We run a control desk for a two-armed humanoid robot, and operators steer it by moving their own arms and hands.
We need a wearable master exoskeleton that measures both arms and all ten digits. It sends no force back.

1. Arm travel to follow: upper arm 150° forward, 50° back and 150° to the side, and turned 90° each way; elbow from straight to 130°; forearm turned 90° each way; wrist 70° up, 80° down and 35° to each side.
2. Fingers from a flat hand to a full fist, and the thumb through a normal grasp.
3. It must not tire or steer the operator: drag at most 0.1 N m at an arm joint and 0.02 N m at a finger joint.
4. Angles resolved to 0.2° or finer, and all of them reported at least 100 times a second.
5. An operator may force a joint to the end of its travel. Allow 8 N m at shoulder and elbow, and 2.5 N m at the wrist.
6. Mass at most 4 kg as worn, without the cable to the desk.
7. Operators are about 1.8 m tall. Their shoulder heights above the waist differ by 25 mm, and their forearms by 50 mm. One suit serves them all.
8. Supply and data come through the desk computer's USB type C port, which offers 5 V and 1.5 A. The desk's power budget gives the suit 2.7 W.
9. Dry indoor use, over clothing, with sweat on the hands.
10. We take 20 suits a year. Aim for 12,000 euros each in parts, outside work and assembly, with tooling spread over three years.
11. The maker is a small builder of special equipment. It has a machine shop and an assembly room, and it can buy from foundries, moulders, printing bureaux, welders, sheet-metal shops, composite laminators, sewing shops and circuit-board assemblers.

# The design

**What the operator's body asks**

1. **The suit only measures.** The operator supplies every movement, so each axis needs zero drive torque. Motors would only spend the 4 kg and the 2.7 W. What counts is low drag, play and fit.

2. **Two load cases.** In use, an arm of about 1 kg hangs 182 mm outboard of the back hinge: 1 × 9.81 × 0.182 = 1.8 N m. In misuse, a joint takes the brief's 8 N m, or 2.5 N m at the wrist.

**A shoulder that won't line up**

3. **The hinge can't sit in the shoulder joint.** It has to stand outside the body: the operator's own joint lies 65 mm ahead, 45 mm inboard and 60 mm below it. Take a point on the arm 260 mm from that joint. With the arm hanging it is √(65² + 45² + 320²) = 330 mm from the hinge; with the arm level to the side it is √(65² + 215² + 60²) = 232 mm.
   - A rigid upper link would drag on the arm by nearly 100 mm.
   - A telescope alone also loses. It closes by 50 mm from its 330 mm length, and then the inner tube is 1 mm from the shoulder's spigot.
   - So I use both: a floating telescope of 280 to 360 mm, and a girdle hinge on the back that lets each shoulder housing swing back by 62°. I estimate that a 170° side lift needs 54°; fitting trials must confirm it. The girdle's axis leans 15° forward, so the arm's weight returns it to rest.

4. **Only one telescope floats.** If the forearm slid freely too, nothing would fix the elbow hinge along a straight arm, since the cuff floats. The forearm is therefore set between 290 and 350 mm and locked with a brass screw. The cuff has 54 mm of free travel.

**Sixteen arm pivots from three sets of parts**

5. **Ball bearings, because of drag.** The girdle's 1.8 N m on supports 12 mm apart gives 150 N on each. Plain bushes at a friction of 0.2 and a 5 mm radius would drag 2 × 150 × 0.2 × 5 = 300 N mm, three times the limit. Ball bearings at 0.0015 give about 2 N mm.

6. **Hinges** (girdle, side lift, elbow): two 6800 bearings 12 mm apart. 8 N m across the axis puts 8/0.012 = 667 N on each; the pivot is rated at 9 N m, or 750 N, which is too little on its own stop (check 5). A 3 mm hardened pin at 12 mm radius runs in an arc slot as the stop. Elbow and girdle share one cup, and two pins shorten their travel.

7. **Twist pivots** (forward lift, upper arm, forearm): two 688 bearings 15 mm apart in a cartridge that slides out when one set screw is loosened. A 4 mm cross pin meets a lug after 240°.

8. **Wrist**: two equal cups on a milled knuckle, each with two 686 bearings 7.5 mm apart. 2.5 N m gives 333 N each.

9. **Tubes.** The upper arm's inner tube is 15.9 mm outside and 12 mm inside. Its section modulus is 267 mm³, so 8 N m gives 30 MPa in 6061. It runs on acetal bushes with 0.1 mm of play. A 6 mm pin in a slot carries the twist and a wiper that reads the length.

**Fingers without matching their knuckles**

10. **Three hinges on the back of each finger.** A thimble can move forward, up and in tilt; three parallel hinges give exactly those freedoms, so no hinge need sit on a knuckle. With two hinges the thimble's tilt would follow from its place, and fight the finger's own. The first link is hollowed by a 13 mm radius where the knuckle rises in a fist.

11. **Room side by side.** First hinges are 26 mm apart and splayed by 7°. At the next hinge, 54 mm on, the pitch is about 26 + 54 × sin 7° = 32.6 mm, against leaves 27 mm wide. Thimbles come in three sizes: 21 × 19 mm inside, 19 × 17 for the little finger and 24 × 21 for the thumb.

**Forty-six angles down one cable**

12. **One sensor everywhere.** A magnet in the shaft's end faces an 11 mm board with a 12-bit angle chip: 360/4096 = 0.09°. The chip is 0.9 mm high in a 1.5 mm gap, so magnet and chip never touch. The same board serves 16 arm pivots and 30 digit hinges.

13. **A board in each hand.** Seventeen sensors there would need 51 cores along the arm. A hand board reads them and answers over four wires. The main board on the back reads the other twelve sensors and both upper telescopes. Expected draw is 0.54 A × 5 V = 2.7 W.

14. **Leads** are potted or gripped at each sensor, tied along the tubes and looped over the joints.

**Making twenty a year**

15. **Nylon powder printing for 21 shapes.** Among them are the hand plates, links, thimbles, caps, housings and case. Moulds at even 4,000 euros each would cost 84,000 euros, or 1,400 per suit over 60 suits. Printing also forms the arched links and sunken sensor seats without tooling. Running holes are reamed afterwards.
    - Turned: sleeves, shafts, forks, tubes and acetal bushes. Stainless 303 where shafts are thin, aluminium elsewhere.
    - Milled from 7075: levers and knuckles, which hold pressed shafts; cups also in 7075, those at the wrist in 6061.
    - Laser-cut 5052 sheet: the 3 mm back plate, bent by 35° at a 6 mm radius, and the 5 mm upright.
    - Cut and sewn: pads, straps, 38 mm belt and palm bands.
    - Bought: bearings, clips, magnets, dowels, buckles, plugs and screws.

**Assembly**

1. Press shafts and stop pins. Fit the bearings, with retaining compound on the lower inner ring of each hinge and wrist pivot; the wave washer seats the pair while it cures.
2. Bond magnets and boards, and pot the caps.
3. Slide the telescopes together, and press in their guide pins. Slide the cuffs on now, since the elbow's tang screws close their way in.
4. Join the arms with dowels and screws. Bond the tubes in a jig.
5. Pin each digit together, pot its sensors, and screw it to the hand plate.
6. Build plate, upright, girdle hinges, housings and harness. Add the arms, then the hands.
7. Lay and plug the looms, program each zero between the two stops, and close the case.
8. Set shoulder height and forearm length, and enter the latter in the computer.

For service, the palm band and the hand's cover come off first; a digit is then held by one screw, one plug and its lead tie. A potted digit sensor is replaced with its link or bracket.

**Check against the brief**

1. Arm travel: met at the stops, but missed at 50° back, which is still to be tested on the operator. Upper arm 175° forward, 65° back, 170° to the side and 120° each way; elbow −10 to 148°; forearm 120° each way; wrist 80° up, 110° down and 40° to each side. With the arm 50° back and the upright at its lowest, which sets the hinge 15.5 × sin 35° = 8.9 mm further back, the point of decision 3 comes to √(125.3² + 45² + 227.1²) = 263 mm from the hinge, and the telescope closes at 280 mm, so harness and cuff must give by 17 mm. The telescope must close by at least 17 mm more without losing reach. That takes shorter joints at both its ends as well as new tubes, slot and track, or the bushes, 53 mm apart at full reach, would come to 53 − 2 × 17 = 19 mm and might jam; tilt and drag are to be tested. Comfort near the top of the lift is to be tested too.
2. Flat hand to fist: the planned hinge angles lie inside the stops; to be tested on hands, as is the thumb.
3. Drag: to be tested, but the suit's weight misses the same aim. With the arm level to the side and its mass centre taken at the elbow, 182 + 330 = 512 mm outboard, the girdle's return pushes with 1 × 9.81 × 0.512 × sin 15° = 1.3 N m against 0.1, so its lean must come down to 1° (0.09 N m). The same arm loads the operator's shoulder with 1 × 9.81 × 0.33 = 3.2 N m; a balancing spring there must carry that. The elbow needs one too, as even 0.1 kg held 0.2 m beyond it gives 0.2 N m.
4. Resolution: 0.09° at the chip, but missed at the upper arm's twist, through the telescope pin's 0.4° of play. A spring must hold that pin against one flank of its slot; its drag, the whole chain, and the 100 readings a second, are to be tested.
5. Forced stops: missed at shoulder and elbow. On a hinge's stop, 8 N m puts 667 N on a pin that lies 4.75 mm beyond the nearer bearing, which then takes 667 × 16.75/12 = 931 N against 750 N. At a twist pivot the nearer bearing takes about 1,100 N against 9/0.015 = 600 N, so those stops are good for about 4 N m. The hinges need bearings that carry 931 N statically, and the twist pivots 1,100 N, at the same spacing; cups, sleeves and mass will grow. At the wrist, 2.5 N m gives 388 N against 3.3/0.0075 = 440 N, which the bearings carry. Printed housings, bonds and the girdle, which sees a longer lever, are to be tested.
6. Mass: estimated at 3.1 kg, before the larger bearings of check 5 and the springs of check 3; to be weighed.
7. Fit: met at the forearm, with 60 mm, and in height. The upright slides 31 mm on a plate that leans by 35°, so the shoulder line moves by 31 × cos 35° = 25.4 mm, against 25; a slide of 30 mm would give only 24.6 mm.
8. Supply: 0.54 A is well inside the port's 1.5 A. The expected 2.7 W leaves no margin in the desk's budget; to be measured.
9. Dry indoor use: shielded bearings, anodised cups and levers, and potted hand sensors serve it; sweat is to be tested.
10. Cost: not costed; parts, outside work and assembly must be priced against the 12,000 euros before release. Shared pivots, one sensor board and no moulds serve it.

**One trade-off I accept, and three open points**

- Sideways spread of the four fingers isn't followed.
- Near 90° of side lift, the forward-lift and upper-arm twist axes line up, so the arm can meet a stop there, within the travel asked. Which movements do so must be worked out, and the forward-lift axis tilted in its housing to clear them.
- The upper telescope's pin has 0.06 mm of play at about 10 mm radius, which adds up to 0.4° of twist, until check 4 is put right.
- About 27 N across the elbow reaches the shoulder's rating (9/0.33), and about 12 N is enough against the forward-lift stop (4/0.33), so the suit must not be leant on, nor lifted by an arm. This stays open: check 5 must raise the 12 N to 24 N (8/0.33), and as the suit weighs 30 N, its back plate needs a handle.

**An arm that can't yet reach back or take its stops**

The model below still has the old bearings, telescope, guide pin, girdle lean and forward-lift axis, and no balancing springs or handle. All of these hold up its release.

design.py (build123d, millimetres) builds the pieces and their assembly, and ends with product, the parts list, where each made piece names the folder of its shop programs. Its other words: bodies: what moves as one, the first standing still; joins: how the copies of a body hold; joints: a tree, each at 0 in the pose drawn; flexible: thin and springy; stops: copies that meet at the end of a range; cables: drawn only; order: each copy with the way it comes from, and how far; show: about six seconds of the product at work; stands: false if it is held, hung or bolted down; yearly: how many are made in a year; spec: the ratings, loads, sizes and flows of such a product; drives: what moves each axis; tools: tool points with their payload. Part 1 of 5:

FILE: design.py
"""Two-arm master exoskeleton with finger linkages: a swinging shoulder girdle, seven more sensed axes and two telescopes an arm, fifteen hinges a hand."""

import math
from bisect import bisect
from collections import defaultdict
from itertools import accumulate

from build123d import *


# ---- Skeleton. The wearer faces +x. A link's own X runs down the limb, its Y to the front or the thumb, its Z outward.
SHOULDER_HEIGHT, SHOULDER_HALF = 700, 230
UPPER_ARM, FOREARM = 330, 325
WRIST_AHEAD, WRIST_DROP = 20, 17
# The wearer can bear on the stops of the girdle and of the wrist. The pivots' static rating is 9 N m at shoulder and elbow, and 3.3 N m at the wrist.
TWIST_TRAVEL, HINGE_TRAVEL, DEVIATION_TRAVEL, FLEXION_TRAVEL = 240, 200, 80, 190
ABDUCTION_MID, FLEXION_MID = 70, 15  # the middle of each travel
ELBOW_RANGE = (-10, 148)
ELBOW_MIDS = (ELBOW_RANGE[0] + HINGE_TRAVEL / 2, ELBOW_RANGE[1] - HINGE_TRAVEL / 2)  # two pins shorten the lever's travel
# The wearer's own shoulder lies 65 ahead of the hinge, 45 inside it and 60 below, so the link must give as his arm rises. The upper telescope takes the first
# 55 degrees of side lift; then it pushes the girdle back: by 26 degrees at a lift of 90, 43 at 130 and 54 at 170. A forward lift of 170 swings it by 32.
UPPER_STROKE, FORE_STROKE = (-50, 30), (-35, 25)  # the first floats and is sensed, the second is set and locked
POSE = {
    "right": dict(shoulder=31, abduction=18, twist=-39, elbow=33, forearm=-1, deviation=-25, wrist=4,
                  index=(-23, 82, -10), middle=(-22, 77, -6), ring=(-26, 86, -8), little=(-28, 89, -7), thumb=(68, 16, 45)),
    "left": dict(shoulder=18, abduction=12, twist=-50, elbow=46, forearm=56, deviation=17, wrist=-38,
                 index=(-3, 79, -43), middle=(-10, 74, -35), ring=(-18, 89, -37), little=(-22, 108, -46), thumb=(39, 33, 17)),
}

# ---- Bought parts and fits
BEARING, HINGE_BEARING, SMALL_BEARING = (8, 16, 5), (10, 19, 5), (6, 13, 5)  # 688, 6800 and 686: bore, outside, width
JOURNAL_PLAY = 0.02  # a hinge's upper inner ring slides under its wave spring, and the lower one has room for retaining compound
HINGE_JOURNAL, WRIST_JOURNAL = HINGE_BEARING[0] - JOURNAL_PLAY, SMALL_BEARING[0] - JOURNAL_PLAY
RACE, RACE_PLAY = (1.4, 0.4), 0.02  # width and depth of an inner ring's raceway
CLIP, HINGE_CLIP, SMALL_CLIP = (6, 12, 0.7), (8, 16, 1), (5, 11, 0.7)  # DIN 6799: groove, outside, thickness
GROOVE_PLAY, WAVE_GAP = 0.05, 0.5  # a wave spring, 0.8 or 0.85 high when free, lies in the gap under a hinge's clip and preloads both bearings
MAGNET, SMALL_MAGNET = (6, 2.5), (3, 1.5)  # magnetised across the diameter
GLUE_PLAY, LEAD_IN, PRINT_GAP, BEARING_PRESS, DOWEL_PRESS = 0.1, 0.3, 0.3, 0.012, 0.02
CLEAR, CLOSE = {2: 2.4, 3: 3.4, 4: 4.5, 5: 5.5}, {2: 2.2, 3: 3.2}
TAP_DRILL = {2: 1.6, 3: 2.5, 4: 3.3}
SENSOR_D, SENSOR_THICK, SENSOR_GAP = 11, 0.8, 1.5  # the gap holds the chip, 0.9 high
SENSOR_SEAT, SENSOR_ROOM, SENSOR_PADS = SENSOR_D + 0.2, 10, 3.65
LEAD_D, BUS_D, TETHER_D, LEAD_HOLE, LOOM_R = 2, 3.2, 5, 2.3, 3.8
GROMMET = (5.2, 4, 7)  # hole (a plug passes it), length, flange
LEAD_SLEEVE, LEAD_SLEEVE_HOLE = (1.8, 3.3, 5), 3  # rubber, squeezed between a lead and its hole: free bore, outside and length
LEAD_SLIT = 2  # lets a finished lead into its hole from the side
WRIST_GROMMET, COVER_GROMMET, LOOM_GROMMET = (3.5, 6, 2), (4.3, 7, 3), (6.6, 10, 2)  # split, so that plugs needn't pass: free bore, hole, wall
LEAD_TIE, TIE_SQUEEZE, TIE_BRIDGE = (1.8, 0.7), 0.4, (7, 2 * LEAD_D, 2)  # a small tie's strap, how far it presses its leads in, and the bar that it holds them to
SH_SOCKET, SH_PLUG, PH_SOCKET, PH_PLUG = 3.4, 2.9, 5.8, 2.5  # where the head of a JST plug begins above the board, and its height
USB_BOOT, USB_BODY, USB_SHELL = 8, (22, 12.3, 6.5), (6.65, 8.25, 2.4)  # a USB type C plug
CROSS_PIN, STOP_PIN, SMALL_STOP_PIN, SLOT_PLAY, SLOT_DEPTH = 4, 3, 2.5, 0.5, 2  # hardened dowels

# ---- Shoulder and elbow hinges: Z is the axis, z = 0 the plane of the links, stems point along +X
CUP_HALF = 9
LIP_BORE, HINGE_LIP, LIP_THICK = 13.6, 16.6, 1
PILOT_HIGH, SPACER_PLAY = 1.5, 0.1  # the upper bearing stands this far out of its cup, and centres the cap
HINGE_FLOOR = LIP_THICK - CUP_HALF
HINGE_SPACER = CUP_HALF - HINGE_FLOOR - 2 * HINGE_BEARING[2]
SHAFT_SHOULDER, SHAFT_NOSE = 10, 4  # of a twist pivot; the nose reaches past the last bearing
HINGE_SEAT, SHAFT_PRESS, HINGE_NOSE = 12, 0.03, 3.5
DISC_D, DISC_THICK = 17, 1.2
LEVER_D, LEVER_IN, LEVER_OUT, LEVER_CHAMFER, WEB_FROM, WEB_TO, WEB_NOSE = 30, -9.5, -14, 2, 17, 27, 3
TANG_WIDE, TANG_THICK, TANG_END, TANG_HOLES, TANG_FILLET = 14, 6, 46.5, (34, 42), 3.5
TANG_DOWEL, TANG_DOWELS = (2, 14), ((38, -4), (38, 4))  # pressed into the fork, they hold the tang's angle
STOP_RADIUS, STOP_DEEP, STOP_LONG = 12, 4, 6
BALL_D, BALL_FLAT_TO, COLLAR_TO, SPIGOT_TO, SPIGOT_SCREW = 31, 15.5, 18, 31, 25
ELBOW_D, ELBOW_DOME_D, SHOULDER_CAP_D, SHOULDER_DOME_D = 32, 22, 27, 17
SHOULDER_SCREWS, ELBOW_SCREWS = 11.5, 12.5  # radius of the two cap screws
CAP_THREAD, CAP_DRILLED = 5.8, 6.8
CAP_SEAT, CAP_WIRE_ROOM, CAP_ROOF = 3, LEAD_D + 2 * PRINT_GAP, 1
CAP_LEAD_LIFT = CAP_WIRE_ROOM / 2

# ---- Twist pivots: X is the axis; the sleeve's x = 0 is its mouth
SLEEVE_D, SLEEVE_LONG, SLEEVE_FROM_HINGE, SOCKET_DEEP = 25, 44, 58, 12
LUG_LONG, LUG_BORE, CROSS_PIN_AT, CROSS_PIN_LONG, CROSS_PIN_TIP = 7, 19.1, -4.6, 16, 12.4
FIRST_BEARING, CARTRIDGE_LONG, CARTRIDGE_D, CARTRIDGE_PLAY, CARTRIDGE_GROOVE = 0.5, 20, 18.5, 0.03, (3.1, 0.8)
TWIST_SEAT = FIRST_BEARING + CARTRIDGE_LONG
TWIST_SENSOR = TWIST_SEAT + SHAFT_NOSE + SENSOR_GAP
SET_SCREW_AT, SLEEVE_LEAD_AT = FIRST_BEARING + CARTRIDGE_LONG / 2, 30
SOCKET_FLOOR, SOCKET_SCREW_AT = SLEEVE_LONG - SOCKET_DEEP, SLEEVE_LONG - SOCKET_DEEP / 2
FORK_D, FORK_FROM, FORK_SLOT_TO, FORK_SLOT, FORK_FLAT, FORK_TO = 18, 29, 47, 6.05, 7, 57.3
FORK_TIP = [(FORK_D / 2 - 1, FORK_FROM), (FORK_D / 2, FORK_FROM + 3)]  # tapered, so that the forks clear each other at a bent elbow

# ---- Tubes and telescopes
TUBE_D, TUBE_BORE = 16, 12
OUTER_D, OUTER_BORE, OUTER_TO, OUTER_SEAT = 22, 18, 177, 19
INNER_D, INNER_FROM, INNER_TO = TUBE_D - 0.1, 82, UPPER_ARM - SLEEVE_FROM_HINGE - SOCKET_FLOOR  # ground from 16 mm tube; the outer tube's bore is reamed
SLIDE_PLAY, UPPER_PLAY, SLIDER_PRESS = 0.1, 0.06, 0.03  # of each bush as fitted, and of the guide pin in its slot
BUSH_LONG, BUSH_PRESS, BUSH_BEAD, BEAD_GROOVE = 12, 0.04, (2, 0.1), (2.15, 0.2)  # length and height of a bush's bead, and of its groove
UPPER_PIN, SMALL_PIN, GUIDE_PLAY = (6, 18), (5, 10), 0.05  # a guide pin's diameter and length
UPPER_PIN_TIP, FORE_PIN_TIP = 10.6, 7  # from the tube's axis
FORE_BORE, FORE_BORE_FROM, FORE_STEP, FORE_NOSE_D, FORE_TO = 10.1, 52, 124, 16, 146
ROD_D, ROD_FROM, FORE_GUIDE, FORE_SLEEVE = 10, 88, 94, 195
UPPER_GUIDE = INNER_FROM + BUSH_LONG / 2
LOCK_SCREW, PARK_AT, PARK_BACKED_OFF = 6, 161, 0.5  # the brass screw that parks the upper telescope while the suit is put on
FORE_LOCK_AT = 139  # the same screw locks the forearm's length
TRACK, TRACK_FROM, TRACK_LIFT = (96, 8, 0.5), 30, 12.3  # the membrane potentiometer that reads the upper telescope
TRACK_COVER, TRACK_COVER_FROM, WIPER = (109, 12.6, 14.2), 20, (4, 5, TRACK_LIFT - UPPER_PIN_TIP)  # its wiper: thread, length, and height above its seat
TRACK_VENT = 4  # width of the gap in the cover's lower end through which the telescope breathes, kept free of glue

# ---- Shoulder girdle: each shoulder housing swings back on a hinge like the elbow's. Z is its axis, X runs out to the shoulder, Y forward.
GIRDLE_HALF, GIRDLE_BACK, GIRDLE_DROP = 48, 17, 24  # from the spine, and behind and under the shoulder line
GIRDLE_TILT = 15  # the axis leans forward, so the arm's weight brings the girdle back to its stop
GIRDLE_MIDS = (-ELBOW_MIDS[0], ELBOW_MIDS[1])  # one other hole of the same cup, and one that the elbow uses too
GIRDLE_REST, GIRDLE_SWING = GIRDLE_MIDS[0] + HINGE_TRAVEL / 2, HINGE_TRAVEL - sum(ELBOW_MIDS)
RING_D, RING_FROM, RING_TO, RING_EDGE, BARREL_D = 38, -1, 6, 1.5, 34  # the bright ring, along its twist sleeve, and the housing behind it
BARREL_MOUTH = SHOULDER_HALF - GIRDLE_HALF - SLEEVE_FROM_HINGE
BARREL = (GIRDLE_BACK - BARREL_D / 2, GIRDLE_BACK + BARREL_D / 2, GIRDLE_DROP - BARREL_D / 2, GIRDLE_DROP + BARREL_D / 2, 2)
# The rows of a lofted body: x, then y from and to, z from and to, and how full the section is (2 an ellipse, 6 nearly square).
HOUSING_ROWS = ((FORK_FROM, -7, 16, -11, 20, 4), (48, -5, 20, -11, 31, 3.2), (66, -3, 27, -6, 38, 2.8), (82, -1, 32, 0, 40.5, 2.4), (102, *BARREL), (BARREL_MOUTH - RING_TO, *BARREL))
HOUSING_WALL, HOUSING_LEAD, HOUSING_TIE = 3, (66, -4, 14), 17  # where the sensor's lead leaves, and the loom's tie behind the mouth
TANG_INSERT, HEAD_ROOM = -9, 6.2  # the face of the inserts under the lever's tang, and the counterbore of an M3 button head

# ---- Wrist
WRIST_BALL, WRIST_UNDER, WRIST_TOP, WRIST_CAP_D, WRIST_DOME_D = 25, 5.5, 8, 21.5, 17
WRIST_FLOOR = LIP_THICK - WRIST_UNDER
WRIST_SPACER = WRIST_TOP - WRIST_FLOOR - 2 * SMALL_BEARING[2]
WRIST_FLAT_TO, WRIST_COLLAR_TO, WRIST_SPIGOT_TO, WRIST_SPIGOT_SCREW = 12.5, 14.5, 27.5, 19.5
SPIGOT_PIN, SPIGOT_PIN_AT = (2.5, 16), 24.5  # the spring pin that clocks a hand plate on its spigot
WRIST_LIP, WRIST_SCREWS, WRIST_STOP_RADIUS = 11.2, 8.7, 8.8
WRIST_SHAFT_D, WRIST_SHAFT_IN, WRIST_SHAFT_NOSE, WRIST_PRESS = 7.5, 8, 2.5, 0.03
KNUCKLE_FACE, KNUCKLE_THICK, KNUCKLE_TAIL, KNUCKLE_TAIL_HIGH = 6, 10, 6, 12
KNUCKLE_R = WRIST_DROP - KNUCKLE_FACE
WRIST_TUBE_LONG = FOREARM - WRIST_COLLAR_TO - FORE_SLEEVE - SOCKET_FLOOR

# ---- Cuff and webbing
WEBBING, CHEST_WEBBING, WEBBING_THICK, TAPE_THICK = 38, 25, 1.5, 1.5
CUFF_AT, CUFF_LONG, CUFF_CENTRE, CUFF_R = 77, 48, 63, 46
CUFF_FOOT, CUFF_SHELL, CUFF_PLAY, STRAP_PLAY = 21, 2.5, 0.4, 0.7
CUFF_KEY, CUFF_KEYWAY = (24, 4.6), 1.8  # the key that keeps the cuff from turning, and its keyway's depth
CUFF_WAY = (0, FORE_GUIDE + FORE_STROKE[0] - FORK_FROM)
CUFF_STROKE = (TANG_HOLES[1] + 3 / 2 + CUFF_KEY[0] / 2 - CUFF_AT, FORE_GUIDE + FORE_STROKE[1] + SMALL_PIN[0] / 2 - CUFF_KEY[0] / 2 - CUFF_AT)
CUFF_BUCKLE, CUFF_BUCKLE_BAR, CUFF_FLAT = (42, 49, 9), 6, 2  # a heavy ladder lock, curved to the arm; its bars, and the strap's straight before each
CUFF_BUCKLE_AT, CUFF_BARS_APART, CUFF_TAPE, CUFF_TAIL_AT = 52, 18, (90, 120), -57  # degrees round the arm from the tube
CUFF_TAB, CUFF_TAIL = 22, 48  # the pull tab at the taped end, and the tail that hangs
INSERT_D, INSERT_LONG = {2: 3, 3: 4}, 4  # heat-set, by thread

# ---- Hand plate: origin on the wrist flexion axis, on the hand's centre line
HAND_SHIFT, HAND_HALF, HAND_REAR, HAND_CORNER = 9, 49, 21, 10
PLATE_SIDE_TO, PLATE_FRONT, COVER_SIDE_TO, COVER_FRONT = 66, 76, 73, 86
HAND_UNDER, HAND_SEAM, HAND_TOP, HAND_WALL = -8.5, 8.5, 11.5, 2
HAND_FLOOR = 4  # it carries the wrist's moment from the lug into the plate
LUG_POINT, TIE_GROOVE = 3.6, (7, 2)  # room in that floor for the socket drill's point, and for a tie: length, and depth under its bar
ARCH_FLAT, ARCH_SLOPE, ARCH_RADIUS = 21, 13, 40
LUG_D, LUG_TO, LUG_BLOCK_FROM, LUG_BLOCK_TO, LUG_DIMPLES = 17, 28, 17.5, 9, (-4, 4)
LUG_Y = -KNUCKLE_FACE - KNUCKLE_THICK / 2 - HAND_SHIFT
COVER_SCREWS, POST_D, COVER_SEAT = ((29, -38.5), (26.5, 21), (81, 0)), 5.4, 1.5
COVER_HOLES = (74, 78, 78, 74)  # one behind each finger
COVER_LEADS, WRIST_LEADS = (27.5, 12), (-33, -1)  # where the bus and thumb leads, and the wrist leads, come in
BAND_AT, BAND_PALM, KEEPER = 53, -45, 3.5
BAND_INNER_END, BAND_OUTER_END, BAND_TAPE_TO = 42, -14, -46  # across the cover
HAND_BOARD, HAND_BOARD_AT, HAND_BOARD_HOLES = (28, 54, 1.2), (44, 0, -3), 22.5
LINER, LINER_AT, LINER_SIDE = (32, 3), 46, 22
FINGER_PITCH, FINGER_SPLAY = 26, 7
FINGER_ROLL = 2.5  # from one finger's hinges to the next's, so that the thimbles stay apart in a fist
FINGERS = {"index": (76, -5.5), "middle": (82, 0), "ring": (81, 0), "little": (73, -5.5)}  # x and z of the first hinge
FINGER_GAPS = {"index": -1, "middle": 1, "ring": -1, "little": 1}  # the side of its bracket on which a finger's moving leads come in
OUTER_LEAD_ARCH = {"index": 8, "little": 8}  # more slack in the leads of these fingers, whose first hinges lie lower than their ties
LEAD_ANCHORS = {"inner": ((65, 24.5, -1), 0, 4), "outer": ((65, -24.5, -1), 0, 4), "cover": ((26.8, 2, -2), -90, 4), "wrist": ((28, -32.5, -2), 0, 2)}  # each tie's bar: top, direction, leads
THUMB_AT, THUMB_YAW, THUMB_PITCH = (18, 44, -8), 118, 25
THUMB_LEAD_GAP = 4  # in the rear wall, behind the thumb's bracket: the left thumb's first lead comes in here

# ---- Digits: hinges lie along Y, and a positive angle bends down
EYE_R, CHEEK, POD_R = 3.8, 2, 6.9
PIN_SHANK, PIN_JOURNAL, PIN_PRESS, PIN_PLAY = 3, 5, 0.06, 0.08
PIN_HEAD = PRINT_GAP + CHEEK
POTTING = 2.4  # white resin over a board, its joints and the end of its lead
POD_BACK = PIN_HEAD + SENSOR_GAP + SENSOR_THICK  # from the inner link's face
POD_OUT, POD_LEAD = POD_BACK + POTTING, POD_BACK + LEAD_HOLE / 2
POD_SHIFT = (POD_OUT - PIN_HEAD) / 2
BASE_LEAD, MIDDLE_LEAD, TIP_LEAD, ROOT_LEAD = 160, 115, 135, -90  # the way in which each pod's lead leaves, in degrees from X
TONGUE_HALF, NARROW_HALF, TONGUE_THICK = 5, 3.5, 5
FOOT_LONG, FOOT_HALF, FOOT_UNDER, FOOT_TOP, FOOT_SCREW = 19, 7, -1, 4.5, -13.5
# The rows of a leaf: x, half its width, its underside and top, and how full the section is. It is thickest at a hinge, where it hides the sensor.
LINK_1, LINK_2, LINK_HALF, YOKE_HALF, LEAF_R, NECK_LONG = 54, 40, 13.5, 12, 7.5, 11
LINK_ROWS = ((7, 4.6, -2.2, 2.2, 4), (10, 6, -2.8, 3.6, 3.5), (15, 7, 0, 6.6, 3), (21, 9, 3.5, 10, 3), (29, 11.6, 5, 11.5, 2.8), (38, 13.2, 2, 10.8, 3),
             (46, LINK_HALF, -4.6, 9.2, 3.6), (LINK_1, LINK_HALF, -LEAF_R, LEAF_R, 4))
YOKE_ROWS = ((7, 4.6, -1.4, 5.2, 3), (9.5, 8, -0.8, 6.6, 3), (14, 11.2, 0.6, 7.8, 3), (22, 12.4, 0.4, 8.4, 3), (31, 12.2, -4, 8.2, 3.5), (LINK_2, YOKE_HALF, -LEAF_R, LEAF_R, 4))
LINK_WINDOW, YOKE_WINDOW = (36, 18, 16, 7), (21, 15, 15, 4.5)  # middle, length, width and corner
KNUCKLE_ROOM, KNUCKLE_ROOM_AT = 13, (25, 0, -4.5)  # radius and centre of the hollow in a finger link, where the knuckle lies in a fist
YOKE_ARCH = 15
BASE_RANGE, MIDDLE_RANGE, TIP_RANGE = (-36, 85), (0, 125), (-100, 80)  # from a flat hand to a fist
STRETCH, GRIP, FIST = (-28, 94, -54), (46, 46, 38), (68, 54, 58)  # a finger's three hinges, with the knuckle bent by 0, 60 and 90 degrees
THUMB_OPEN, THUMB_GRIP = (5, 5, 5), (36, 34, 40)
SPREAD_RANGE, THUMB_TIP_RANGE = (-30, 75), (-40, 80)
THUMB_BAR, THUMB_LINK, THUMB_WINDOW, THUMB_DIMPLES = 44, 44, (26, 13, 11, 5), (14, 23)
BAR_ROWS = ((7, 4.6, -2.2, 2.2, 4), (12, 7.4, -4.2, 4.2, 3.5), (18, 9, -5, 5, 3), (24, 7, -5, 5, 3), (32, 3.5, -3.2, 3.2, 4))
THUMB_ROWS = ((0, LEAF_R, -7.2, 12, 4), (13, 9.5, -6.4, 11, 3.5), (28, 12.6, -6.4, 9.5, 3.5), (THUMB_LINK, LINK_HALF, -LEAF_R, LEAF_R, 4))
# A thimble is a thin ring and a band at the fingertip, which hang from a spine. Its sizes: its tip from the hinge, width and depth inside the ring,
# then the ring's width, and the window's length and its top under the roof.
FINGER_THIMBLE, SMALL_THIMBLE, THUMB_THIMBLE = (39, 21, 19, 3.5, 15, 4), (37, 19, 17, 3.5, 14, 4), (54, 24, 21, 16, 13, 11)
THIMBLE_ROWS = ((0, 0, 0, 0), (0.5, 0.5, 1.1, 0.6), (0.8, 1.3, 2.2, 1.4), (1, 2.4, 3.4, 2.4))  # share of the length; how far sides, roof and floor have come in
THIMBLE_FROM, THIMBLE_DROP, THIMBLE_WALL, THIMBLE_FULL, THIMBLE_CORNER = 8.5, 6, 1.2, 2.4, 3
SPINE_ROWS = ((-0.03, -0.4, -2.2, 2.2, 4), (0.12, 0.5, -8, 2.9, 3.4), (0.5, 1, -10.5, 0.8, 3), (0.97, -0.3, -12, -6.4, 3))  # share of the length, more than the tongue's half, then as a leaf
VENT_D, VENT_FROM_TIP, BLOCK_EDGE = 3, 5.5, 2.5
THUMB_BLOCK = (10, 33, 15, 3.5)  # the step on the thumb's thimble: from, to, width and top
THIMBLE_PAD, THIMBLE_PAD_FROM, THIMBLE_PAD_SLOPE = (18, 8, 3), 10, 5  # foam that presses the finger into ring and band

# ---- Back: its own X runs up the plate, its Z toward the wearer
PLATE_THICK, PLATE_LOW, PLATE_UP, PLATE_BEND, PLATE_BEND_R = 3, 286, 152, 35, 6
SHOULDER_MID = 90 - PLATE_BEND  # the sleeve's screws face down the plate
PLATE_HALF, PLATE_TAIL_HALF, PLATE_WIDE_TO, PLATE_TAPER_TO, PLATE_CORNER = 122, 62, 75, 222, 16
PLATE_WINDOWS = ((-140, 36, 56), (-140, -36, 56), (-200, 0, 52), (-48, 86, 48), (-48, -86, 48))  # x, y, diameter
UPPER_WINDOWS = ((50, 72, 50), (50, -72, 50))
BELT_AT, BELT_SLOT_Y, BELT_SLOT = -256, 41, (41, 20)
BAR_UP, BAR_BEHIND = 168, 17  # the shoulder line, from the plate's bend
UPRIGHT_WIDE, UPRIGHT_THICK, UPRIGHT_FROM, UPRIGHT_CORNER, STUDS, STUD_TRAVEL = 44, 5, 28, 5, (55, 95), 15.5
SHELF_BEND, SHELF_OVER = (90 + PLATE_BEND - GIRDLE_TILT, 6), 12  # the upright's top is bent back, and reaches this far behind the girdle's hinges
PAD_THICK, PAD_MARGIN, CLOTH, PAD_HOLE, UPPER_PAD_TO, PAD_TAIL_HALF = 15, 5, 1, 12, 80, 31
NECK_PAD_HALF, NECK_PAD_TO = 52, 160  # between the shoulder straps the pad runs on over the plate's edge
BACK_PAD = [(PAD_MARGIN - PLATE_LOW, PAD_TAIL_HALF), (-PLATE_TAPER_TO - 5, PAD_TAIL_HALF), (-PLATE_WIDE_TO, PLATE_HALF - PAD_MARGIN), (-PAD_MARGIN - 4, PLATE_HALF - PAD_MARGIN)]  # corners of one side
UPPER_PAD = [(PAD_MARGIN + 4, PLATE_HALF - PAD_MARGIN), (UPPER_PAD_TO, PLATE_HALF - PAD_MARGIN), (UPPER_PAD_TO, NECK_PAD_HALF), (NECK_PAD_TO, NECK_PAD_HALF)]
CASE, CASE_AT, CASE_WALL, CASE_POSTS, CASE_LOOMS, LOOM_THROAT = (78, 104, 23), -52, 2, (32, 45), 28, 7.6
MAIN_BOARD, MAIN_BOARD_AT, MAIN_BOARD_HOLES, BOARD_LIFT = (52, 76, 1.6), -47, (21, 33), 5
LAMP_AT, LIGHT_PIPE = (-5, -12), (3, 14)  # on the main board
STANDOFF_D, CLINCH_D, STUD_D, ANCHOR_STUD = 4.2, 5.4, 5, (4, 16)  # self-clinching hardware
TETHER_LIFT, RELIEF_NECK, RELIEF_FLANGE, RELIEF_BOOT = 11, 8, 2, 16  # the tether's moulded strain relief
LOOM_CLIP, LOOM_CLIP_AT, LOOM_CLIP_STUD, CLIP_STUD = (6.5, 10, 0.8), 24, 10, (4, 12)  # bore, width and thickness of the clip that squeezes each 7.3 loom above the case
LOOM_CLIP_LIFT = LOOM_CLIP[0] / 2 + LOOM_CLIP[2]
SHOULDER_STRAP, SHOULDER_PAD = (56, 3), (52, 5)  # width and thickness of the outer cloth, and of the spacer fabric under it
SHOULDER_PAD_ROOT, SHOULDER_PAD_LEAN, SHOULDER_PAD_END = (94, 86), 12, 14
ROOT_SCREWS, ROOT_STRIP = (12, 16), (16, 50)  # along the pad, and to each side
BUCKLE, BUCKLE_BAR, BUCKLE_BARS, BUCKLE_LOOP = (32, 33, 7), 3, (12, 26), 1.6

# A strap is a row of runs: a flat's length, or a bend (angle, inner radius, skew of its line).
SHOULDER_ROOT, SHOULDER_RUNS = 38, [(55, 66), 20, (66, 70), 24]
SHOULDER_STRAP_RUNS = [SHOULDER_ROOT, *((run[0], run[1] + SHOULDER_PAD[1]) if isinstance(run, tuple) else run for run in SHOULDER_RUNS)]
TAB_LAP, TAB_SLANT = 20, 23
FOLDED_END = [(-195, BUCKLE_LOOP), 9, (15, 10), 12]  # doubled back and sewn down
TAB_RUNS = [TAB_LAP + BUCKLE_BARS[0], *FOLDED_END]
STRAP_TAIL, STRAP_LAST_RADIUS, STRAP_PAST = 44, 50, 10  # it ends this far past the belt's middle
STRAP_RUNS = [STRAP_TAIL, (180, BUCKLE_LOOP), 17, (-37, 69, -41), 22, (-45, 64, 23), 37, (-89, 30, 71)]
BELT_SIDE, BELT_FRONT, BELT_LAP = 172, 298, 24
BELT_REAR = ((30, -BELT_SIDE, 70), (0, BELT_SLOT[1] / 2 - BELT_SLOT_Y - 2, 5))  # the corners between the hip and the plate: x, y and radius
BELT_TAPE_RUNS, BELT_TAPE_BEHIND = 5, 40  # loop tape lines the outer end's last runs, so the belt closes on waists from 800 mm


# ======================================================================== helpers

def polar(radius, angle):
    return radius * math.cos(math.radians(angle)), radius * math.sin(math.radians(angle))


def across(x):
    """A sketch plane square to X, with Y to the right and Z up."""
    return Plane.YZ.offset(x)


def along(x, y=0, z=0):
    """A place whose Z is the piece's X, for bores along a tube."""
    return Pos(x, y, z) * Rot(0, 90, 0)


FLIP = Rot(180, 0, 0)
UPWARD, DOWNWARD = (Align.CENTER, Align.CENTER, Align.MIN), (Align.CENTER, Align.CENTER, Align.MAX)


def half_section(points, axis=Axis.Z):
    """The face to revolve, from (radius, place along the axis)."""
    corners = [(r, 0, h) if axis == Axis.Z else (h, r, 0) for r, h in points]
    return Face(Wire.make_polygon(corners))


def ring_points(bore, outside, start, end, edge=0.0):
    """Half section of a ring, its outer edges broken."""
    r = outside / 2
    rim = [(r - edge, start), (r, start + edge), (r, end - edge), (r - edge, end)] if edge else [(r, start), (r, end)]
    return [(bore / 2, start), *rim, (bore / 2, end)]


def lead_in(mouth, d):
    """The chamfer of a hole; the mouth's Z points out of it."""
    return mouth * Solid.make_cone(d / 2, d / 2 + LEAD_IN, LEAD_IN, Plane.XY.offset(-LEAD_IN))


def shaft_nose(journal, clip, magnet, clip_at, end):
    """The end of every sensed shaft: the E-clip's groove behind the last bearing, then the magnet's pocket."""
    r, groove, pocket, flank = journal / 2, clip[0] / 2, (magnet[0] + GLUE_PLAY) / 2, clip_at + clip[2] + GROOVE_PLAY
    return [(r, clip_at), (groove, clip_at), (groove, flank), (r, flank),
            (r, end - LEAD_IN), (r - LEAD_IN, end), (pocket, end), (pocket, end - magnet[1]), (0, end - magnet[1])]


def pin_hole(d):
    """The reamed hole into which a dowel is pressed."""
    return round(d - DOWEL_PRESS, 2)


def slot_span(radius, travel):
    """Degrees between the centres of a stop slot's ends, so that its pin has that travel."""
    return travel - 2 * math.degrees(SLOT_PLAY / 2 / radius)


def stop_slot(radius, middle, travel, pin):
    span = slot_span(radius, travel)
    with BuildSketch(mode=Mode.PRIVATE) as slot:
        SlotArc(Edge.make_three_point_arc(*(polar(radius, middle + k * span / 2) for k in (-1, 0, 1))), pin + SLOT_PLAY)
    return slot.sketch


def socket(low, high, neck, reach=16):
    """The room of a link's eye and neck as it swings from one angle to the other; its two flanks are the stops."""
    with BuildSketch(mode=Mode.PRIVATE) as room:
        Circle(EYE_R + PRINT_GAP)
        Polygon((0, 0), *(polar(reach, low + k * (high - low) / 4) for k in range(5)), align=None)
        for angle in (low, high):
            with Locations(Rot(0, 0, angle)):
                Rectangle(reach, 2 * neck, align=(Align.MIN, Align.CENTER))
    return room.sketch


def pod_room(notch=POD_R + 6):
    """What is cut from a cheek for a journal, a sensor, its board and its lead, which leaves along X. Z points out from the inner link's face."""
    board = PIN_HEAD + SENSOR_GAP
    with BuildPart(mode=Mode.PRIVATE) as room:
        revolve(half_section([(0, 0), (PIN_JOURNAL / 2, 0), (PIN_JOURNAL / 2, PIN_HEAD), (SENSOR_ROOM / 2, PIN_HEAD), (SENSOR_ROOM / 2, board),
                              (SENSOR_SEAT / 2, board), (SENSOR_SEAT / 2, POD_OUT + 3), (0, POD_OUT + 3)]), Axis.Z)
        with Locations((0, 0, POD_BACK)):
            Box(notch, LEAD_HOLE, POTTING + 3, align=(Align.MIN, Align.CENTER, Align.MIN))
    return room.part


def side_face(y, side):
    """A place on a link's side, its Z pointing out: side -1 is -Y."""
    return Pos(0, y, 0) * Rot(-90 * side, 0, 0)


def pod_face(half, side, lead):
    """The side of a tongue that a pod faces, with X along the pod's lead."""
    return Rot(0, -lead, 0) * side_face(side * half, side)


def oval(x, y0, y1, z0, z1, full):
    """A row's outline across X: a superellipse, in an upper and a lower half."""
    edges = []
    for high in ((z1 - z0) / 2, (z0 - z1) / 2):
        spokes = [polar(1, k / 2) for k in range(361)]
        fine = [Vector(x, (y0 + y1) / 2 + math.copysign(abs(c) ** (2 / full), c) * (y1 - y0) / 2, (z0 + z1) / 2 + round(s, 9) ** (2 / full) * high) for c, s in spokes]
        run = [0, *accumulate((b - a).length for a, b in zip(fine, fine[1:]))]
        spots = [(bisect(run, run[-1] * k / 12) - 1, run[-1] * k / 12) for k in range(1, 12)]
        points = [fine[0], *(fine[i] + (fine[i + 1] - fine[i]) * ((s - run[i]) / (run[i + 1] - run[i])) for i, s in spots), fine[-1]]
        edges.append(Edge.make_spline(points, [Vector(0, 0, math.copysign(run[-1] / 12, way * high)) for way in (1, -1)], parameters=list(range(13)), scale=False))
    return Face(Wire(edges))


def ovals(rows, count=20):
    """Sections to loft, at even steps on curves that pass through the rows and never overshoot them."""
    steps = [math.hypot(b[0] - a[0], max(abs(v - u) for u, v in zip(a[1:5], b[1:5]))) for a, b in zip(rows, rows[1:])]
    rates = [[(v - u) / h for u, v in zip(a, b)] for a, b, h in zip(rows, rows[1:], steps)]
    slopes = [rates[0], *([2 * p * q / (p + q) if p * q > 0 else 0 for p, q in zip(a, b)] for a, b in zip(rates, rates[1:])), rates[-1]]
    run, sections = [0, *accumulate(steps)], []
    for i in range(count):
        s = i * run[-1] / (count - 1)
        k = min(bisect(run, s), len(steps)) - 1
        t, h = (s - run[k]) / steps[k], steps[k]
        sections.append(oval(*((1 + 2 * t) * (1 - t) ** 2 * a + t * (1 - t) ** 2 * h * p + t * t * (3 - 2 * t) * b + t * t * (t - 1) * h * q
                               for a, b, p, q in zip(rows[k], rows[k + 1], slopes[k], slopes[k + 1]))))
    return sections


def blunt(row, way=1):
    """The rows that round a leaf off beyond a hinge: a circle about the hinge's axis, and fuller along it."""
    x, half, under, top, full = row
    middle, high, rows = (under + top) / 2, (top - under) / 2, []
    for share in (polar(1, angle)[1] for angle in (20, 40, 58, 72, 83)):
        y, z = (size * (1 - share ** n) ** (1 / n) for size, n in zip((half, high), (full, 2) if half > high else (2, full)))
        rows.append((x + way * share * LEAF_R, y, middle - z, middle + z, full))
    return rows[::way]


def leaf(rows, count=30):
    return ovals([(x, -half, half, *rest) for x, half, *rest in rows], count)


def inside(rows, wall):
    return [(x, y0 + wall, y1 - wall, z0 + wall, z1 - wall, full) for x, y0, y1, z0, z1, full in rows]


def allowance(angle, radius, thick):
    """The flat length of a bend."""
    return math.radians(abs(angle)) * (radius + neutral(radius, thick) * thick)


def neutral(radius, thick):
    return 0.38 if radius <= thick else 0.43 if radius <= 3 * thick else 0.5


def through_bend(thick, angle, radius, skew=0, share=1.0):
    """Where a strip's underside has come to, a share of the way through a bend."""
    centre = radius + thick if angle > 0 else -radius
    drift = share * allowance(angle, radius, thick) * math.tan(math.radians(skew))
    return Rot(0, 0, -skew) * Pos(0, drift, centre) * Rot(0, -angle * share, 0) * Pos(0, 0, -centre) * Rot(0, 0, skew)


def strip_end(runs, thick):
    place = Location()
    for run in runs:
        place *= through_bend(thick, *run) if isinstance(run, tuple) else Pos(run, 0, 0)
    return place


def strip_section(runs, thick):
    """The side view of a strip whose bends are all square to it, in the XZ plane."""
    edges, place = [], Location()
    for run in runs:
        steps = [through_bend(thick, *run, share=s) for s in (0, 0.5, 1)] if isinstance(run, tuple) else [Location(), Pos(run, 0, 0)]
        for z in (0, thick):
            points = [(place * step * Pos(0, 0, z)).position for step in steps]
            edges.append(Edge.make_three_point_arc(*points) if len(points) == 3 else Edge.make_line(*points))
        place *= steps[-1]
    edges += [Edge.make_line(end.position, (end * Pos(0, 0, thick)).position) for end in (Location(), place)]
    return Face(Wire.combine(edges)[0])


def round_corners(corners, thick):
    """Runs of a strip whose underside follows (x, z, radius) corners, and the place at which it starts."""
    heads = [math.degrees(math.atan2(b[1] - a[1], b[0] - a[0])) for a, b in zip(corners, corners[1:])]
    turns = [0, *((b - a + 180) % 360 - 180 for a, b in zip(heads, heads[1:])), 0]
    backs = [(c[2] + thick * (t > 0)) * math.tan(math.radians(abs(t)) / 2) if t else 0 for c, t in zip(corners, turns)]
    runs = []
    for k, (a, b) in enumerate(zip(corners, corners[1:])):
        runs += [math.dist(a[:2], b[:2]) - backs[k] - backs[k + 1], *([(turns[k + 1], b[2])] if turns[k + 1] else [])]
    return runs, Pos(corners[0][0], 0, corners[0][1]) * Rot(0, -heads[0], 0)


def rounded_outline(half, radius):
    """An outline that is symmetric about X, from its corners on the +Y side."""
    with BuildSketch(mode=Mode.PRIVATE) as outline:
        Polygon(*[(x, -y) for x, y in half], *reversed(half), align=None)
        fillet(outline.vertices(), radius)
    return outline.sketch


def below_arch(top):
    """All that lies under the hand's arch, whose crown is at that height: a section across X."""
    far, radius = HAND_HALF + 20, ARCH_RADIUS + top - HAND_UNDER
    flat = ARCH_FLAT + (top - HAND_UNDER) * math.tan(math.radians(ARCH_SLOPE / 2))
    edge = top - (far - flat) * math.tan(math.radians(ARCH_SLOPE))
    with BuildSketch(mode=Mode.PRIVATE) as section:
        Polygon((-far, -40), (far, -40), (far, edge), (flat, top), (-flat, top), (-far, edge), align=None)
        fillet(section.vertices().group_by(Axis.Y)[-1], radius)
    return across(0) * section.sketch


def arch_corner(top, y):
    """A point of that arch: its shoulder if y is None."""
    flat = ARCH_FLAT + (top - HAND_UNDER) * math.tan(math.radians(ARCH_SLOPE / 2))
    return (flat, top) if y is None else (y, top - max(abs(y) - flat, 0) * math.tan(math.radians(ARCH_SLOPE)))


def hand_outline(side_to, front, inset=0):
    half, rear = HAND_HALF, HAND_REAR
    with BuildSketch(mode=Mode.PRIVATE) as outline:
        with BuildLine():
            Polyline((side_to, half), (rear + HAND_CORNER, half), (rear, half - HAND_CORNER), (rear, HAND_CORNER - half), (rear + HAND_CORNER, -half), (side_to, -half))
            ThreePointArc((side_to, -half), (front, 0), (side_to, half))
        make_face()
        fillet(outline.vertices(), 5)
        if inset:
            offset(amount=-inset)
    return outline.sketch


# ---- places that several pieces share
DIGIT_BASES = {name: Pos(x, (1.5 - k) * FINGER_PITCH, z) * Rot(0, 0, (1.5 - k) * FINGER_SPLAY) * Rot((1.5 - k) * FINGER_ROLL, 0, 0) for k, (name, (x, z)) in enumerate(FINGERS.items())}
DIGIT_BASES["thumb"] = Pos(*THUMB_AT) * Rot(0, 0, THUMB_YAW) * Rot(0, THUMB_PITCH, 0)
BRACKET_HALF = TONGUE_HALF + PIN_HEAD + POD_SHIFT
PAD_SEAT = Pos(THIMBLE_PAD_FROM, 0, -THIMBLE_DROP - 1) * Rot(0, THIMBLE_PAD_SLOPE, 0) * Pos(THIMBLE_PAD[0] / 2, 0, 0)
POST_TOPS = [Pos(x, y, arch_corner(HAND_TOP, y)[1] - COVER_SEAT - 2.5) for x, y in COVER_SCREWS]
TIE_PLACES = {name: Pos(*top) * Rot(0, 0, way) for name, (top, way, _) in LEAD_ANCHORS.items()}
ABOVE_BEND = through_bend(PLATE_THICK, PLATE_BEND, PLATE_BEND_R)
BACK_UPPER = Pos(0, 0, SHOULDER_HEIGHT) * Rot(0, PLATE_BEND - 90, 0) * Rot(180, 0, 0) * Pos(-BAR_UP, 0, BAR_BEHIND)
BACK = BACK_UPPER * ABOVE_BEND.inverse()
REAR, UPPER_REAR = BACK * FLIP, BACK_UPPER * FLIP
GIRDLE = Pos(0, -GIRDLE_HALF, SHOULDER_HEIGHT) * Rot(0, GIRDLE_TILT, 0) * Rot(0, 0, -90) * Pos(0, -GIRDLE_BACK, -GIRDLE_DROP)
GIRDLE_LEVER = Rot(0, 0, GIRDLE_REST)
HOUSED_SLEEVE = Pos(BARREL_MOUTH, GIRDLE_BACK, GIRDLE_DROP) * Rot(90 + SHOULDER_MID + GIRDLE_TILT, 0, 0) * Rot(0, 0, 180)
HOUSING_GROMMET = Pos(*HOUSING_LEAD) * side_face(0, -1)
PAD_ROOT = Pos(*SHOULDER_PAD_ROOT, PLATE_THICK) * Rot(0, 0, SHOULDER_PAD_LEAN)
ROOT_HOLES = [(PAD_ROOT * Pos(ROOT_SCREWS[0], k * ROOT_SCREWS[1])).position for k in (-1, 1)]
PAD_END = BACK_UPPER * PAD_ROOT * strip_end(SHOULDER_STRAP_RUNS, SHOULDER_STRAP[1])
TAB_PLACE = PAD_END * Pos(-TAB_LAP / 2, 0, 0) * Rot(0, 0, TAB_SLANT) * Pos(TAB_LAP / 2, 0, 0)
BUCKLE_PLACE = TAB_PLACE * Pos(0, 0, -WEBBING_THICK - BUCKLE_LOOP)
STRAP_START = BUCKLE_PLACE * Pos(BUCKLE_BARS[1] + STRAP_TAIL, 0, -BUCKLE_LOOP - WEBBING_THICK) * Rot(0, 0, 180)


def strap_runs():
    """The chest strap: its last bend lays it flat on the belt beside the back plate, where it is sewn."""
    start = STRAP_START * strip_end(STRAP_RUNS, WEBBING_THICK)
    hip, spine = (BACK.position + Vector(x, y, BELT_AT) for x, y, _ in BELT_REAR)
    normal = Vector(0, 0, 1).cross(spine - hip).normalized()
    outward = Plane(start).to_local_coords(start.position + normal)
    bend = (-math.degrees(math.acos(outward.Z)), STRAP_LAST_RADIUS, math.degrees(math.atan2(-outward.Y, outward.X)))
    turned = start * through_bend(WEBBING_THICK, *bend)
    flat = ((hip - turned.position).dot(normal) + WEBBING_THICK) / Plane(start).x_dir.dot(normal)
    landed = start * Pos(flat, 0, 0) * through_bend(WEBBING_THICK, *bend)
    return [*STRAP_RUNS, flat, bend, (hip.Z - landed.position.Z) / Plane(landed).x_dir.Z + STRAP_PAST]


def belt_runs():
    """Round the waist, seen from above: x forward from the plate. It passes behind the plate, and laps round the left side."""
    t, lap = WEBBING_THICK, WEBBING_THICK + TAPE_THICK
    right = [(BELT_FRONT, -62, 130), (BELT_FRONT - 84, -BELT_SIDE, 105), *BELT_REAR]
    left = [(x, -y, r) for x, y, r in reversed(right)]
    a, b = Vector(*left[-2][:2]), Vector(*left[-1][:2])
    way = (b - a).normalized()
    radius, reach = left[-2][2], math.tan(math.acos(way.X) / 2)
    inner, outer = a - way * lap / way.Y, a - Vector(lap / way.Y, 0)
    end = outer + way * (radius * reach + BELT_LAP)
    return round_corners([(inner.X - (radius - lap) * reach - 2, inner.Y, 0), (inner.X, inner.Y, radius - lap), left[-1], *right, *left[:-2], (outer.X, outer.Y, radius), (end.X, end.Y, 0)], t)


def belt_tape_runs():
    """Inside the belt's outer end: its runs, and where on the belt it starts."""
    runs = belt_runs()[0]
    first, *rest = runs[-BELT_TAPE_RUNS:]
    start = strip_end(runs[:-BELT_TAPE_RUNS], WEBBING_THICK) * Pos(first - BELT_TAPE_BEHIND, 0, -TAPE_THICK)
    return [BELT_TAPE_BEHIND, *((run[0], run[1] - TAPE_THICK) if isinstance(run, tuple) else run for run in rest)], start


def band_runs():
    """Round cover and palm, seen along the hand: it laps across the cover, and its end is folded into a pull tab."""
    t, lap = WEBBING_THICK, WEBBING_THICK + TAPE_THICK
    top, half = HAND_TOP + t, HAND_HALF + t
    crown = ARCH_RADIUS + HAND_TOP - HAND_UNDER
    flat, _ = arch_corner(top, None)
    inner = [(*arch_corner(top, BAND_INNER_END), 0), (flat, top, crown), (-flat, top, crown), (*arch_corner(top, -half), 2)]
    palm = [(-half, BAND_PALM + 6, 14), (0, BAND_PALM, 120), (half, BAND_PALM + 6, 14)]
    outer = [(*arch_corner(top + lap, half), 2), (*arch_corner(top + lap, None), crown + lap), (BAND_OUTER_END, top + lap, 0)]
    runs, start = round_corners(inner + palm + outer, t)
    return runs + FOLDED_END, start


def band_tape_runs():
    top = HAND_TOP + WEBBING_THICK
    (flat, _), crown = arch_corner(top, None), ARCH_RADIUS + top - HAND_UNDER
    return round_corners([(*arch_corner(top, BAND_TAPE_TO), 0), (-flat, top, crown), (flat, top, crown), (*arch_corner(top, BAND_INNER_END), 0)], TAPE_THICK)


def liner_runs():
    top = HAND_UNDER - LINER[1]
    flat, _ = arch_corner(top, None)
    radius, end = ARCH_RADIUS - LINER[1], arch_corner(top, flat + LINER_SIDE)
    return round_corners([(-end[0], end[1], 0), (-flat, top, radius), (flat, top, radius), (*end, 0)], LINER[1])


def shoulder_pad_runs():
    """It starts over the anchor strip, and steps down onto the strap's cloth."""
    edge = ROOT_SCREWS[0] + ROOT_STRIP[0] / 2 + 2
    step, _ = round_corners([(0, PLATE_THICK, 0), (edge, PLATE_THICK, 5), (edge + 3 * PLATE_THICK, 0, 5), (SHOULDER_ROOT, 0, 0)], SHOULDER_PAD[1])
    return step + SHOULDER_RUNS


CUFF_LOOP = (CUFF_BUCKLE_BAR + GLUE_PLAY) / 2
CUFF_BAR_R = math.hypot(CUFF_R + WEBBING_THICK + CUFF_LOOP, CUFF_FLAT)
CUFF_GAP = CUFF_BARS_APART / 2 + math.degrees(math.asin(CUFF_FLAT / CUFF_BAR_R))  # from the buckle's middle to where the strap leaves the arm


def doubled_back(lift, reach):
    """Round a bar of the cuff's buckle, then back on the strap, that much above it, until so many degrees from the buckle's middle."""
    radius = CUFF_R + WEBBING_THICK + lift
    slant = math.degrees(math.acos((radius - CUFF_LOOP) / CUFF_BAR_R))
    lands = CUFF_BARS_APART / 2 + slant
    return [CUFF_FLAT, (CUFF_GAP - lands - 180, CUFF_LOOP), polar(CUFF_BAR_R, slant)[1], (lands - reach, radius)]


# The cuff strap is taped to itself round one bar, to suit the wearer. It runs round the arm and the other bar, and its tail goes back under the tube and hangs.
CUFF_TAPED_END = [*doubled_back(TAPE_THICK, CUFF_TAPE[1] - CUFF_BUCKLE_AT), CUFF_TAB, *((-run[0], run[1]) if isinstance(run, tuple) else run for run in FOLDED_END)][::-1]
CUFF_RUNS = [*CUFF_TAPED_END, (360 - 2 * CUFF_GAP, CUFF_R), *doubled_back(GLUE_PLAY, CUFF_BUCKLE_AT - CUFF_TAIL_AT), CUFF_TAIL]

# ======================================================================== arm pieces

def sleeve_bore():
    """From the nose to the tube's socket: the cartridge's seat, lip, sensor seat, room for the lead."""
    bore, socket_r, board_back = CARTRIDGE_D / 2, (TUBE_D + GLUE_PLAY) / 2, TWIST_SENSOR + SENSOR_THICK
    return [(LUG_BORE / 2, -LUG_LONG), (LUG_BORE / 2, 0), (bore, LEAD_IN), (bore, TWIST_SEAT), (LIP_BORE / 2, TWIST_SEAT), (LIP_BORE / 2, TWIST_SENSOR - 1),
            (SENSOR_SEAT / 2, TWIST_SENSOR - 1), (SENSOR_SEAT / 2, board_back), (SENSOR_ROOM / 2, board_back),
            (SENSOR_ROOM / 2, SOCKET_FLOOR), (socket_r, SOCKET_FLOOR), (socket_r, SLEEVE_LONG - LEAD_IN), (socket_r + LEAD_IN, SLEEVE_LONG)]


def make_twist_sleeve():
    r = SLEEVE_D / 2
    with BuildPart() as sleeve:
        revolve(half_section([*ring_points(0, SLEEVE_D, -LUG_LONG, SLEEVE_LONG, 0.5)[1:-1], *reversed(sleeve_bore())], Axis.X), Axis.X)
        # The nose is cut away but for a lug, whose flanks stop the cross pin.
        with BuildSketch(across(0)):
            Circle(r + 1)
            Polygon(*lug_corners(), align=None, mode=Mode.SUBTRACT)
        extrude(amount=-LUG_LONG, mode=Mode.SUBTRACT)
        for x, d in ((SET_SCREW_AT, 3), (SLEEVE_LEAD_AT, GROMMET[0]), (SOCKET_SCREW_AT, 3)):
            with Locations((x, 0, 0)):
                Cylinder(d / 2, r + 1, align=UPWARD, mode=Mode.SUBTRACT)
    return sleeve.part


def lug_corners(reach=18):
    half = 180 - TWIST_TRAVEL / 2
    apex = CROSS_PIN / 2 / math.sin(math.radians(half))
    up, out = polar(reach, half)
    return [(0, apex), (out, apex + up), (0, apex + reach + 6), (-out, apex + up)]


def twist_journal(mouth):
    """From the shoulder on, the shaft that runs in a sleeve whose mouth is there."""
    return [(SHAFT_SHOULDER / 2, mouth + FIRST_BEARING), (BEARING[0] / 2, mouth + FIRST_BEARING), *shaft_nose(BEARING[0], CLIP, MAGNET, mouth + TWIST_SEAT, mouth + TWIST_SEAT + SHAFT_NOSE)]


def fork_room():
    """The slot, flat, screw holes and dowel holes that take a tang."""
    with BuildPart(mode=Mode.PRIVATE) as room:
        add([slab(0, FORK_SLOT_TO, -FORK_SLOT / 2, FORK_SLOT / 2), slab(0, FORK_SLOT_TO, FORK_FLAT, FORK_D)])
        with Locations(*[(x, 0, 0) for x in TANG_HOLES]):
            Cylinder(CLOSE[3] / 2, FORK_D, align=UPWARD)
            Cylinder(3 / 2, FORK_D, align=DOWNWARD)
        with Locations(*TANG_DOWELS):
            Cylinder(pin_hole(TANG_DOWEL[0]) / 2, FORK_D)
    return room.part


def tang_holes():
    """For the screws, and for the dowels, which are a tight push fit."""
    with BuildPart(mode=Mode.PRIVATE) as holes:
        with Locations(*[(x, 0, 0) for x in TANG_HOLES]):
            Cylinder(CLOSE[3] / 2, TANG_THICK)
        with Locations(*TANG_DOWELS):
            Cylinder(TANG_DOWEL[0] / 2, TANG_THICK)
    return holes.part


def make_twist_fork():
    with BuildPart() as fork:
        revolve(half_section([(0, FORK_FROM), *FORK_TIP, *ring_points(0, FORK_D, FORK_FROM, FORK_TO, 0.5)[3:5], (SHAFT_SHOULDER / 2, FORK_TO), *twist_journal(SLEEVE_FROM_HINGE)], Axis.X), Axis.X)
        with Locations((SLEEVE_FROM_HINGE + CROSS_PIN_AT, 0, 0)):
            Cylinder(pin_hole(CROSS_PIN) / 2, FORK_D + 2, mode=Mode.SUBTRACT)
        add(fork_room(), mode=Mode.SUBTRACT)
    return fork.part


def make_shoulder_fork():
    return make_twist_fork()


def make_elbow_fork():
    return make_twist_fork()


def make_forearm_rod():
    with BuildPart() as rod:
        revolve(half_section([(0, ROD_FROM), (ROD_D / 2 - 0.5, ROD_FROM), (ROD_D / 2, ROD_FROM + 0.5), *twist_journal(FORE_SLEEVE)], Axis.X), Axis.X)
        for x, d in ((FORE_GUIDE, SMALL_PIN[0]), (FORE_SLEEVE + CROSS_PIN_AT, CROSS_PIN)):
            with Locations((x, 0, 0)):
                Cylinder(pin_hole(d) / 2, ROD_D + 2, mode=Mode.SUBTRACT)
    return rod.part


def make_ring(bore, outside, long, edge=0.0):
    with BuildPart() as ring:
        revolve(half_section(ring_points(bore, outside, 0, long, edge)), Axis.Z)
    return ring.part


def cartridge_seat(end, way):
    """From one end inward: lead-in, bearing seat and shoulder."""
    seat, floor = (BEARING[1] - BEARING_PRESS) / 2, end + way * BEARING[2]
    return [(seat + LEAD_IN, end), (seat, end + way * LEAD_IN), (seat, floor), (LIP_BORE / 2, floor)]


def make_bearing_cartridge():
    """Carries a twist pivot's two bearings. It slides into the sleeve, whose set screw stands in its groove."""
    (wide, deep), outside = CARTRIDGE_GROOVE, ring_points(0, CARTRIDGE_D - CARTRIDGE_PLAY, 0, CARTRIDGE_LONG, LEAD_IN)[1:-1]
    r, low, high = outside[1][0], (CARTRIDGE_LONG - wide) / 2, (CARTRIDGE_LONG + wide) / 2
    with BuildPart() as cartridge:
        revolve(half_section([*outside[:2], (r, low), (r - deep, low), (r - deep, high), (r, high), *outside[2:], *cartridge_seat(CARTRIDGE_LONG, -1), *reversed(cartridge_seat(0, 1))]), Axis.Z)
    return cartridge.part


def make_hinge_spacer():
    return make_ring(HINGE_LIP, HINGE_BEARING[1] - SPACER_PLAY, HINGE_SPACER, 0.2)


def make_wrist_spacer():
    return make_ring(WRIST_LIP, SMALL_BEARING[1] - SPACER_PLAY, WRIST_SPACER, 0.2)


def hinge_shaft_points():
    head, seat = LEVER_OUT - DISC_THICK, (HINGE_SEAT + SHAFT_PRESS) / 2
    return [(0, head + 3.9), (2, head + 2.7), (2, head), (DISC_D / 2 - 0.5, head), (DISC_D / 2, head + 0.5), (DISC_D / 2, LEVER_OUT), (seat, LEVER_OUT),
            (seat, HINGE_FLOOR - LEAD_IN), (seat - LEAD_IN, HINGE_FLOOR), (HINGE_JOURNAL / 2, HINGE_FLOOR),
            *shaft_nose(HINGE_JOURNAL, HINGE_CLIP, MAGNET, CUP_HALF + WAVE_GAP, CUP_HALF + HINGE_NOSE)]


def make_hinge_shaft():
    with BuildPart() as shaft:
        revolve(half_section(hinge_shaft_points()), Axis.Z)
    return shaft.part


def wrist_shaft_points():
    foot, seat = -KNUCKLE_FACE - WRIST_SHAFT_IN, (WRIST_SHAFT_D + WRIST_PRESS) / 2
    return [(0, foot), (seat - LEAD_IN, foot), (seat, foot + 2 * LEAD_IN), (seat, WRIST_FLOOR), (WRIST_JOURNAL / 2, WRIST_FLOOR),
            *shaft_nose(WRIST_JOURNAL, SMALL_CLIP, SMALL_MAGNET, WRIST_TOP + WAVE_GAP, WRIST_TOP + WRIST_SHAFT_NOSE)]


def make_wrist_shaft():
    with BuildPart() as shaft:
        revolve(half_section(wrist_shaft_points()), Axis.Z)
    return shaft.part


def eye_and_tang(diameter):
    """The outline of a disc with a tang along X."""
    with BuildSketch(mode=Mode.PRIVATE) as outline:
        Circle(diameter / 2)
        Rectangle(TANG_END, TANG_WIDE, align=(Align.MIN, Align.CENTER))
        corners = outline.vertices().filter_by(lambda v: v.X > 0 and abs(abs(v.Y) - TANG_WIDE / 2) < 0.01).group_by(Axis.X)
        fillet(corners[0] + corners[-1], TANG_FILLET)
    return outline.sketch


def slab(x0, x1, z0, z1):
    """All of a piece's width between these planes."""
    return Solid.make_box(x1 - x0, 80, z1 - z0, Plane((x0, -40, z0)))


def web_nose(reach=30):
    """The end of the lever's web, pointed so that the cup's tang passes it at a fully bent elbow."""
    x, y = polar(reach, 180 - ELBOW_RANGE[1])
    return [(WEB_FROM + x, -WEB_NOSE / 2 - y), (WEB_FROM, -WEB_NOSE / 2), (WEB_FROM, WEB_NOSE / 2), (WEB_FROM + x, WEB_NOSE / 2 + y)]


def make_lever():
    half = TANG_THICK / 2
    with BuildPart() as lever:
        extrude(Pos(0, 0, LEVER_OUT) * eye_and_tang(LEVER_D), half - LEVER_OUT)
        chamfer(lever.faces().sort_by(Axis.Z)[0].edges(), LEVER_CHAMFER)
        with BuildSketch(Plane.XY.offset(LEVER_IN)):
            Polygon(*web_nose(), (-LEVER_D, LEVER_D), (-LEVER_D, -LEVER_D), align=None)
        extrude(amount=half - LEVER_IN, mode=Mode.SUBTRACT)
        add(slab(WEB_TO, TANG_END, LEVER_OUT, -half), mode=Mode.SUBTRACT)
        Cylinder(HINGE_SEAT / 2, 30, mode=Mode.SUBTRACT)
        add(lead_in(Pos(0, 0, LEVER_OUT) * FLIP, HINGE_SEAT), mode=Mode.SUBTRACT)
        extrude(Pos(0, 0, LEVER_IN) * stop_slot(STOP_RADIUS, 180, HINGE_TRAVEL, STOP_PIN), -SLOT_DEPTH, dir=(0, 0, 1), mode=Mode.SUBTRACT)
        add(tang_holes(), mode=Mode.SUBTRACT)
    return lever.part


def cup_room(bearing, floor, face, lip, screws):
    """A cup's bearing seat with its lip and lead-in, and the threads for its cap."""
    r, under = (bearing[1] - BEARING_PRESS) / 2, floor - LIP_THICK
    with BuildPart(mode=Mode.PRIVATE) as room:
        revolve(half_section([(0, under), (lip / 2, under), (lip / 2, floor), (r, floor), (r, face - LEAD_IN), (r + LEAD_IN, face), (0, face)]), Axis.Z)
        with Locations((0, screws, face), (0, -screws, face)):
            Cylinder(2 / 2, CAP_THREAD, align=DOWNWARD)
            Cylinder(TAP_DRILL[2] / 2, CAP_DRILLED, align=DOWNWARD)
    return room.part


def stop_pin_places(*angles):
    """Holes on each side: the pins go into those that suit their arm."""
    return [(*polar(STOP_RADIUS, side * angle), -CUP_HALF) for side in (1, -1) for angle in angles]
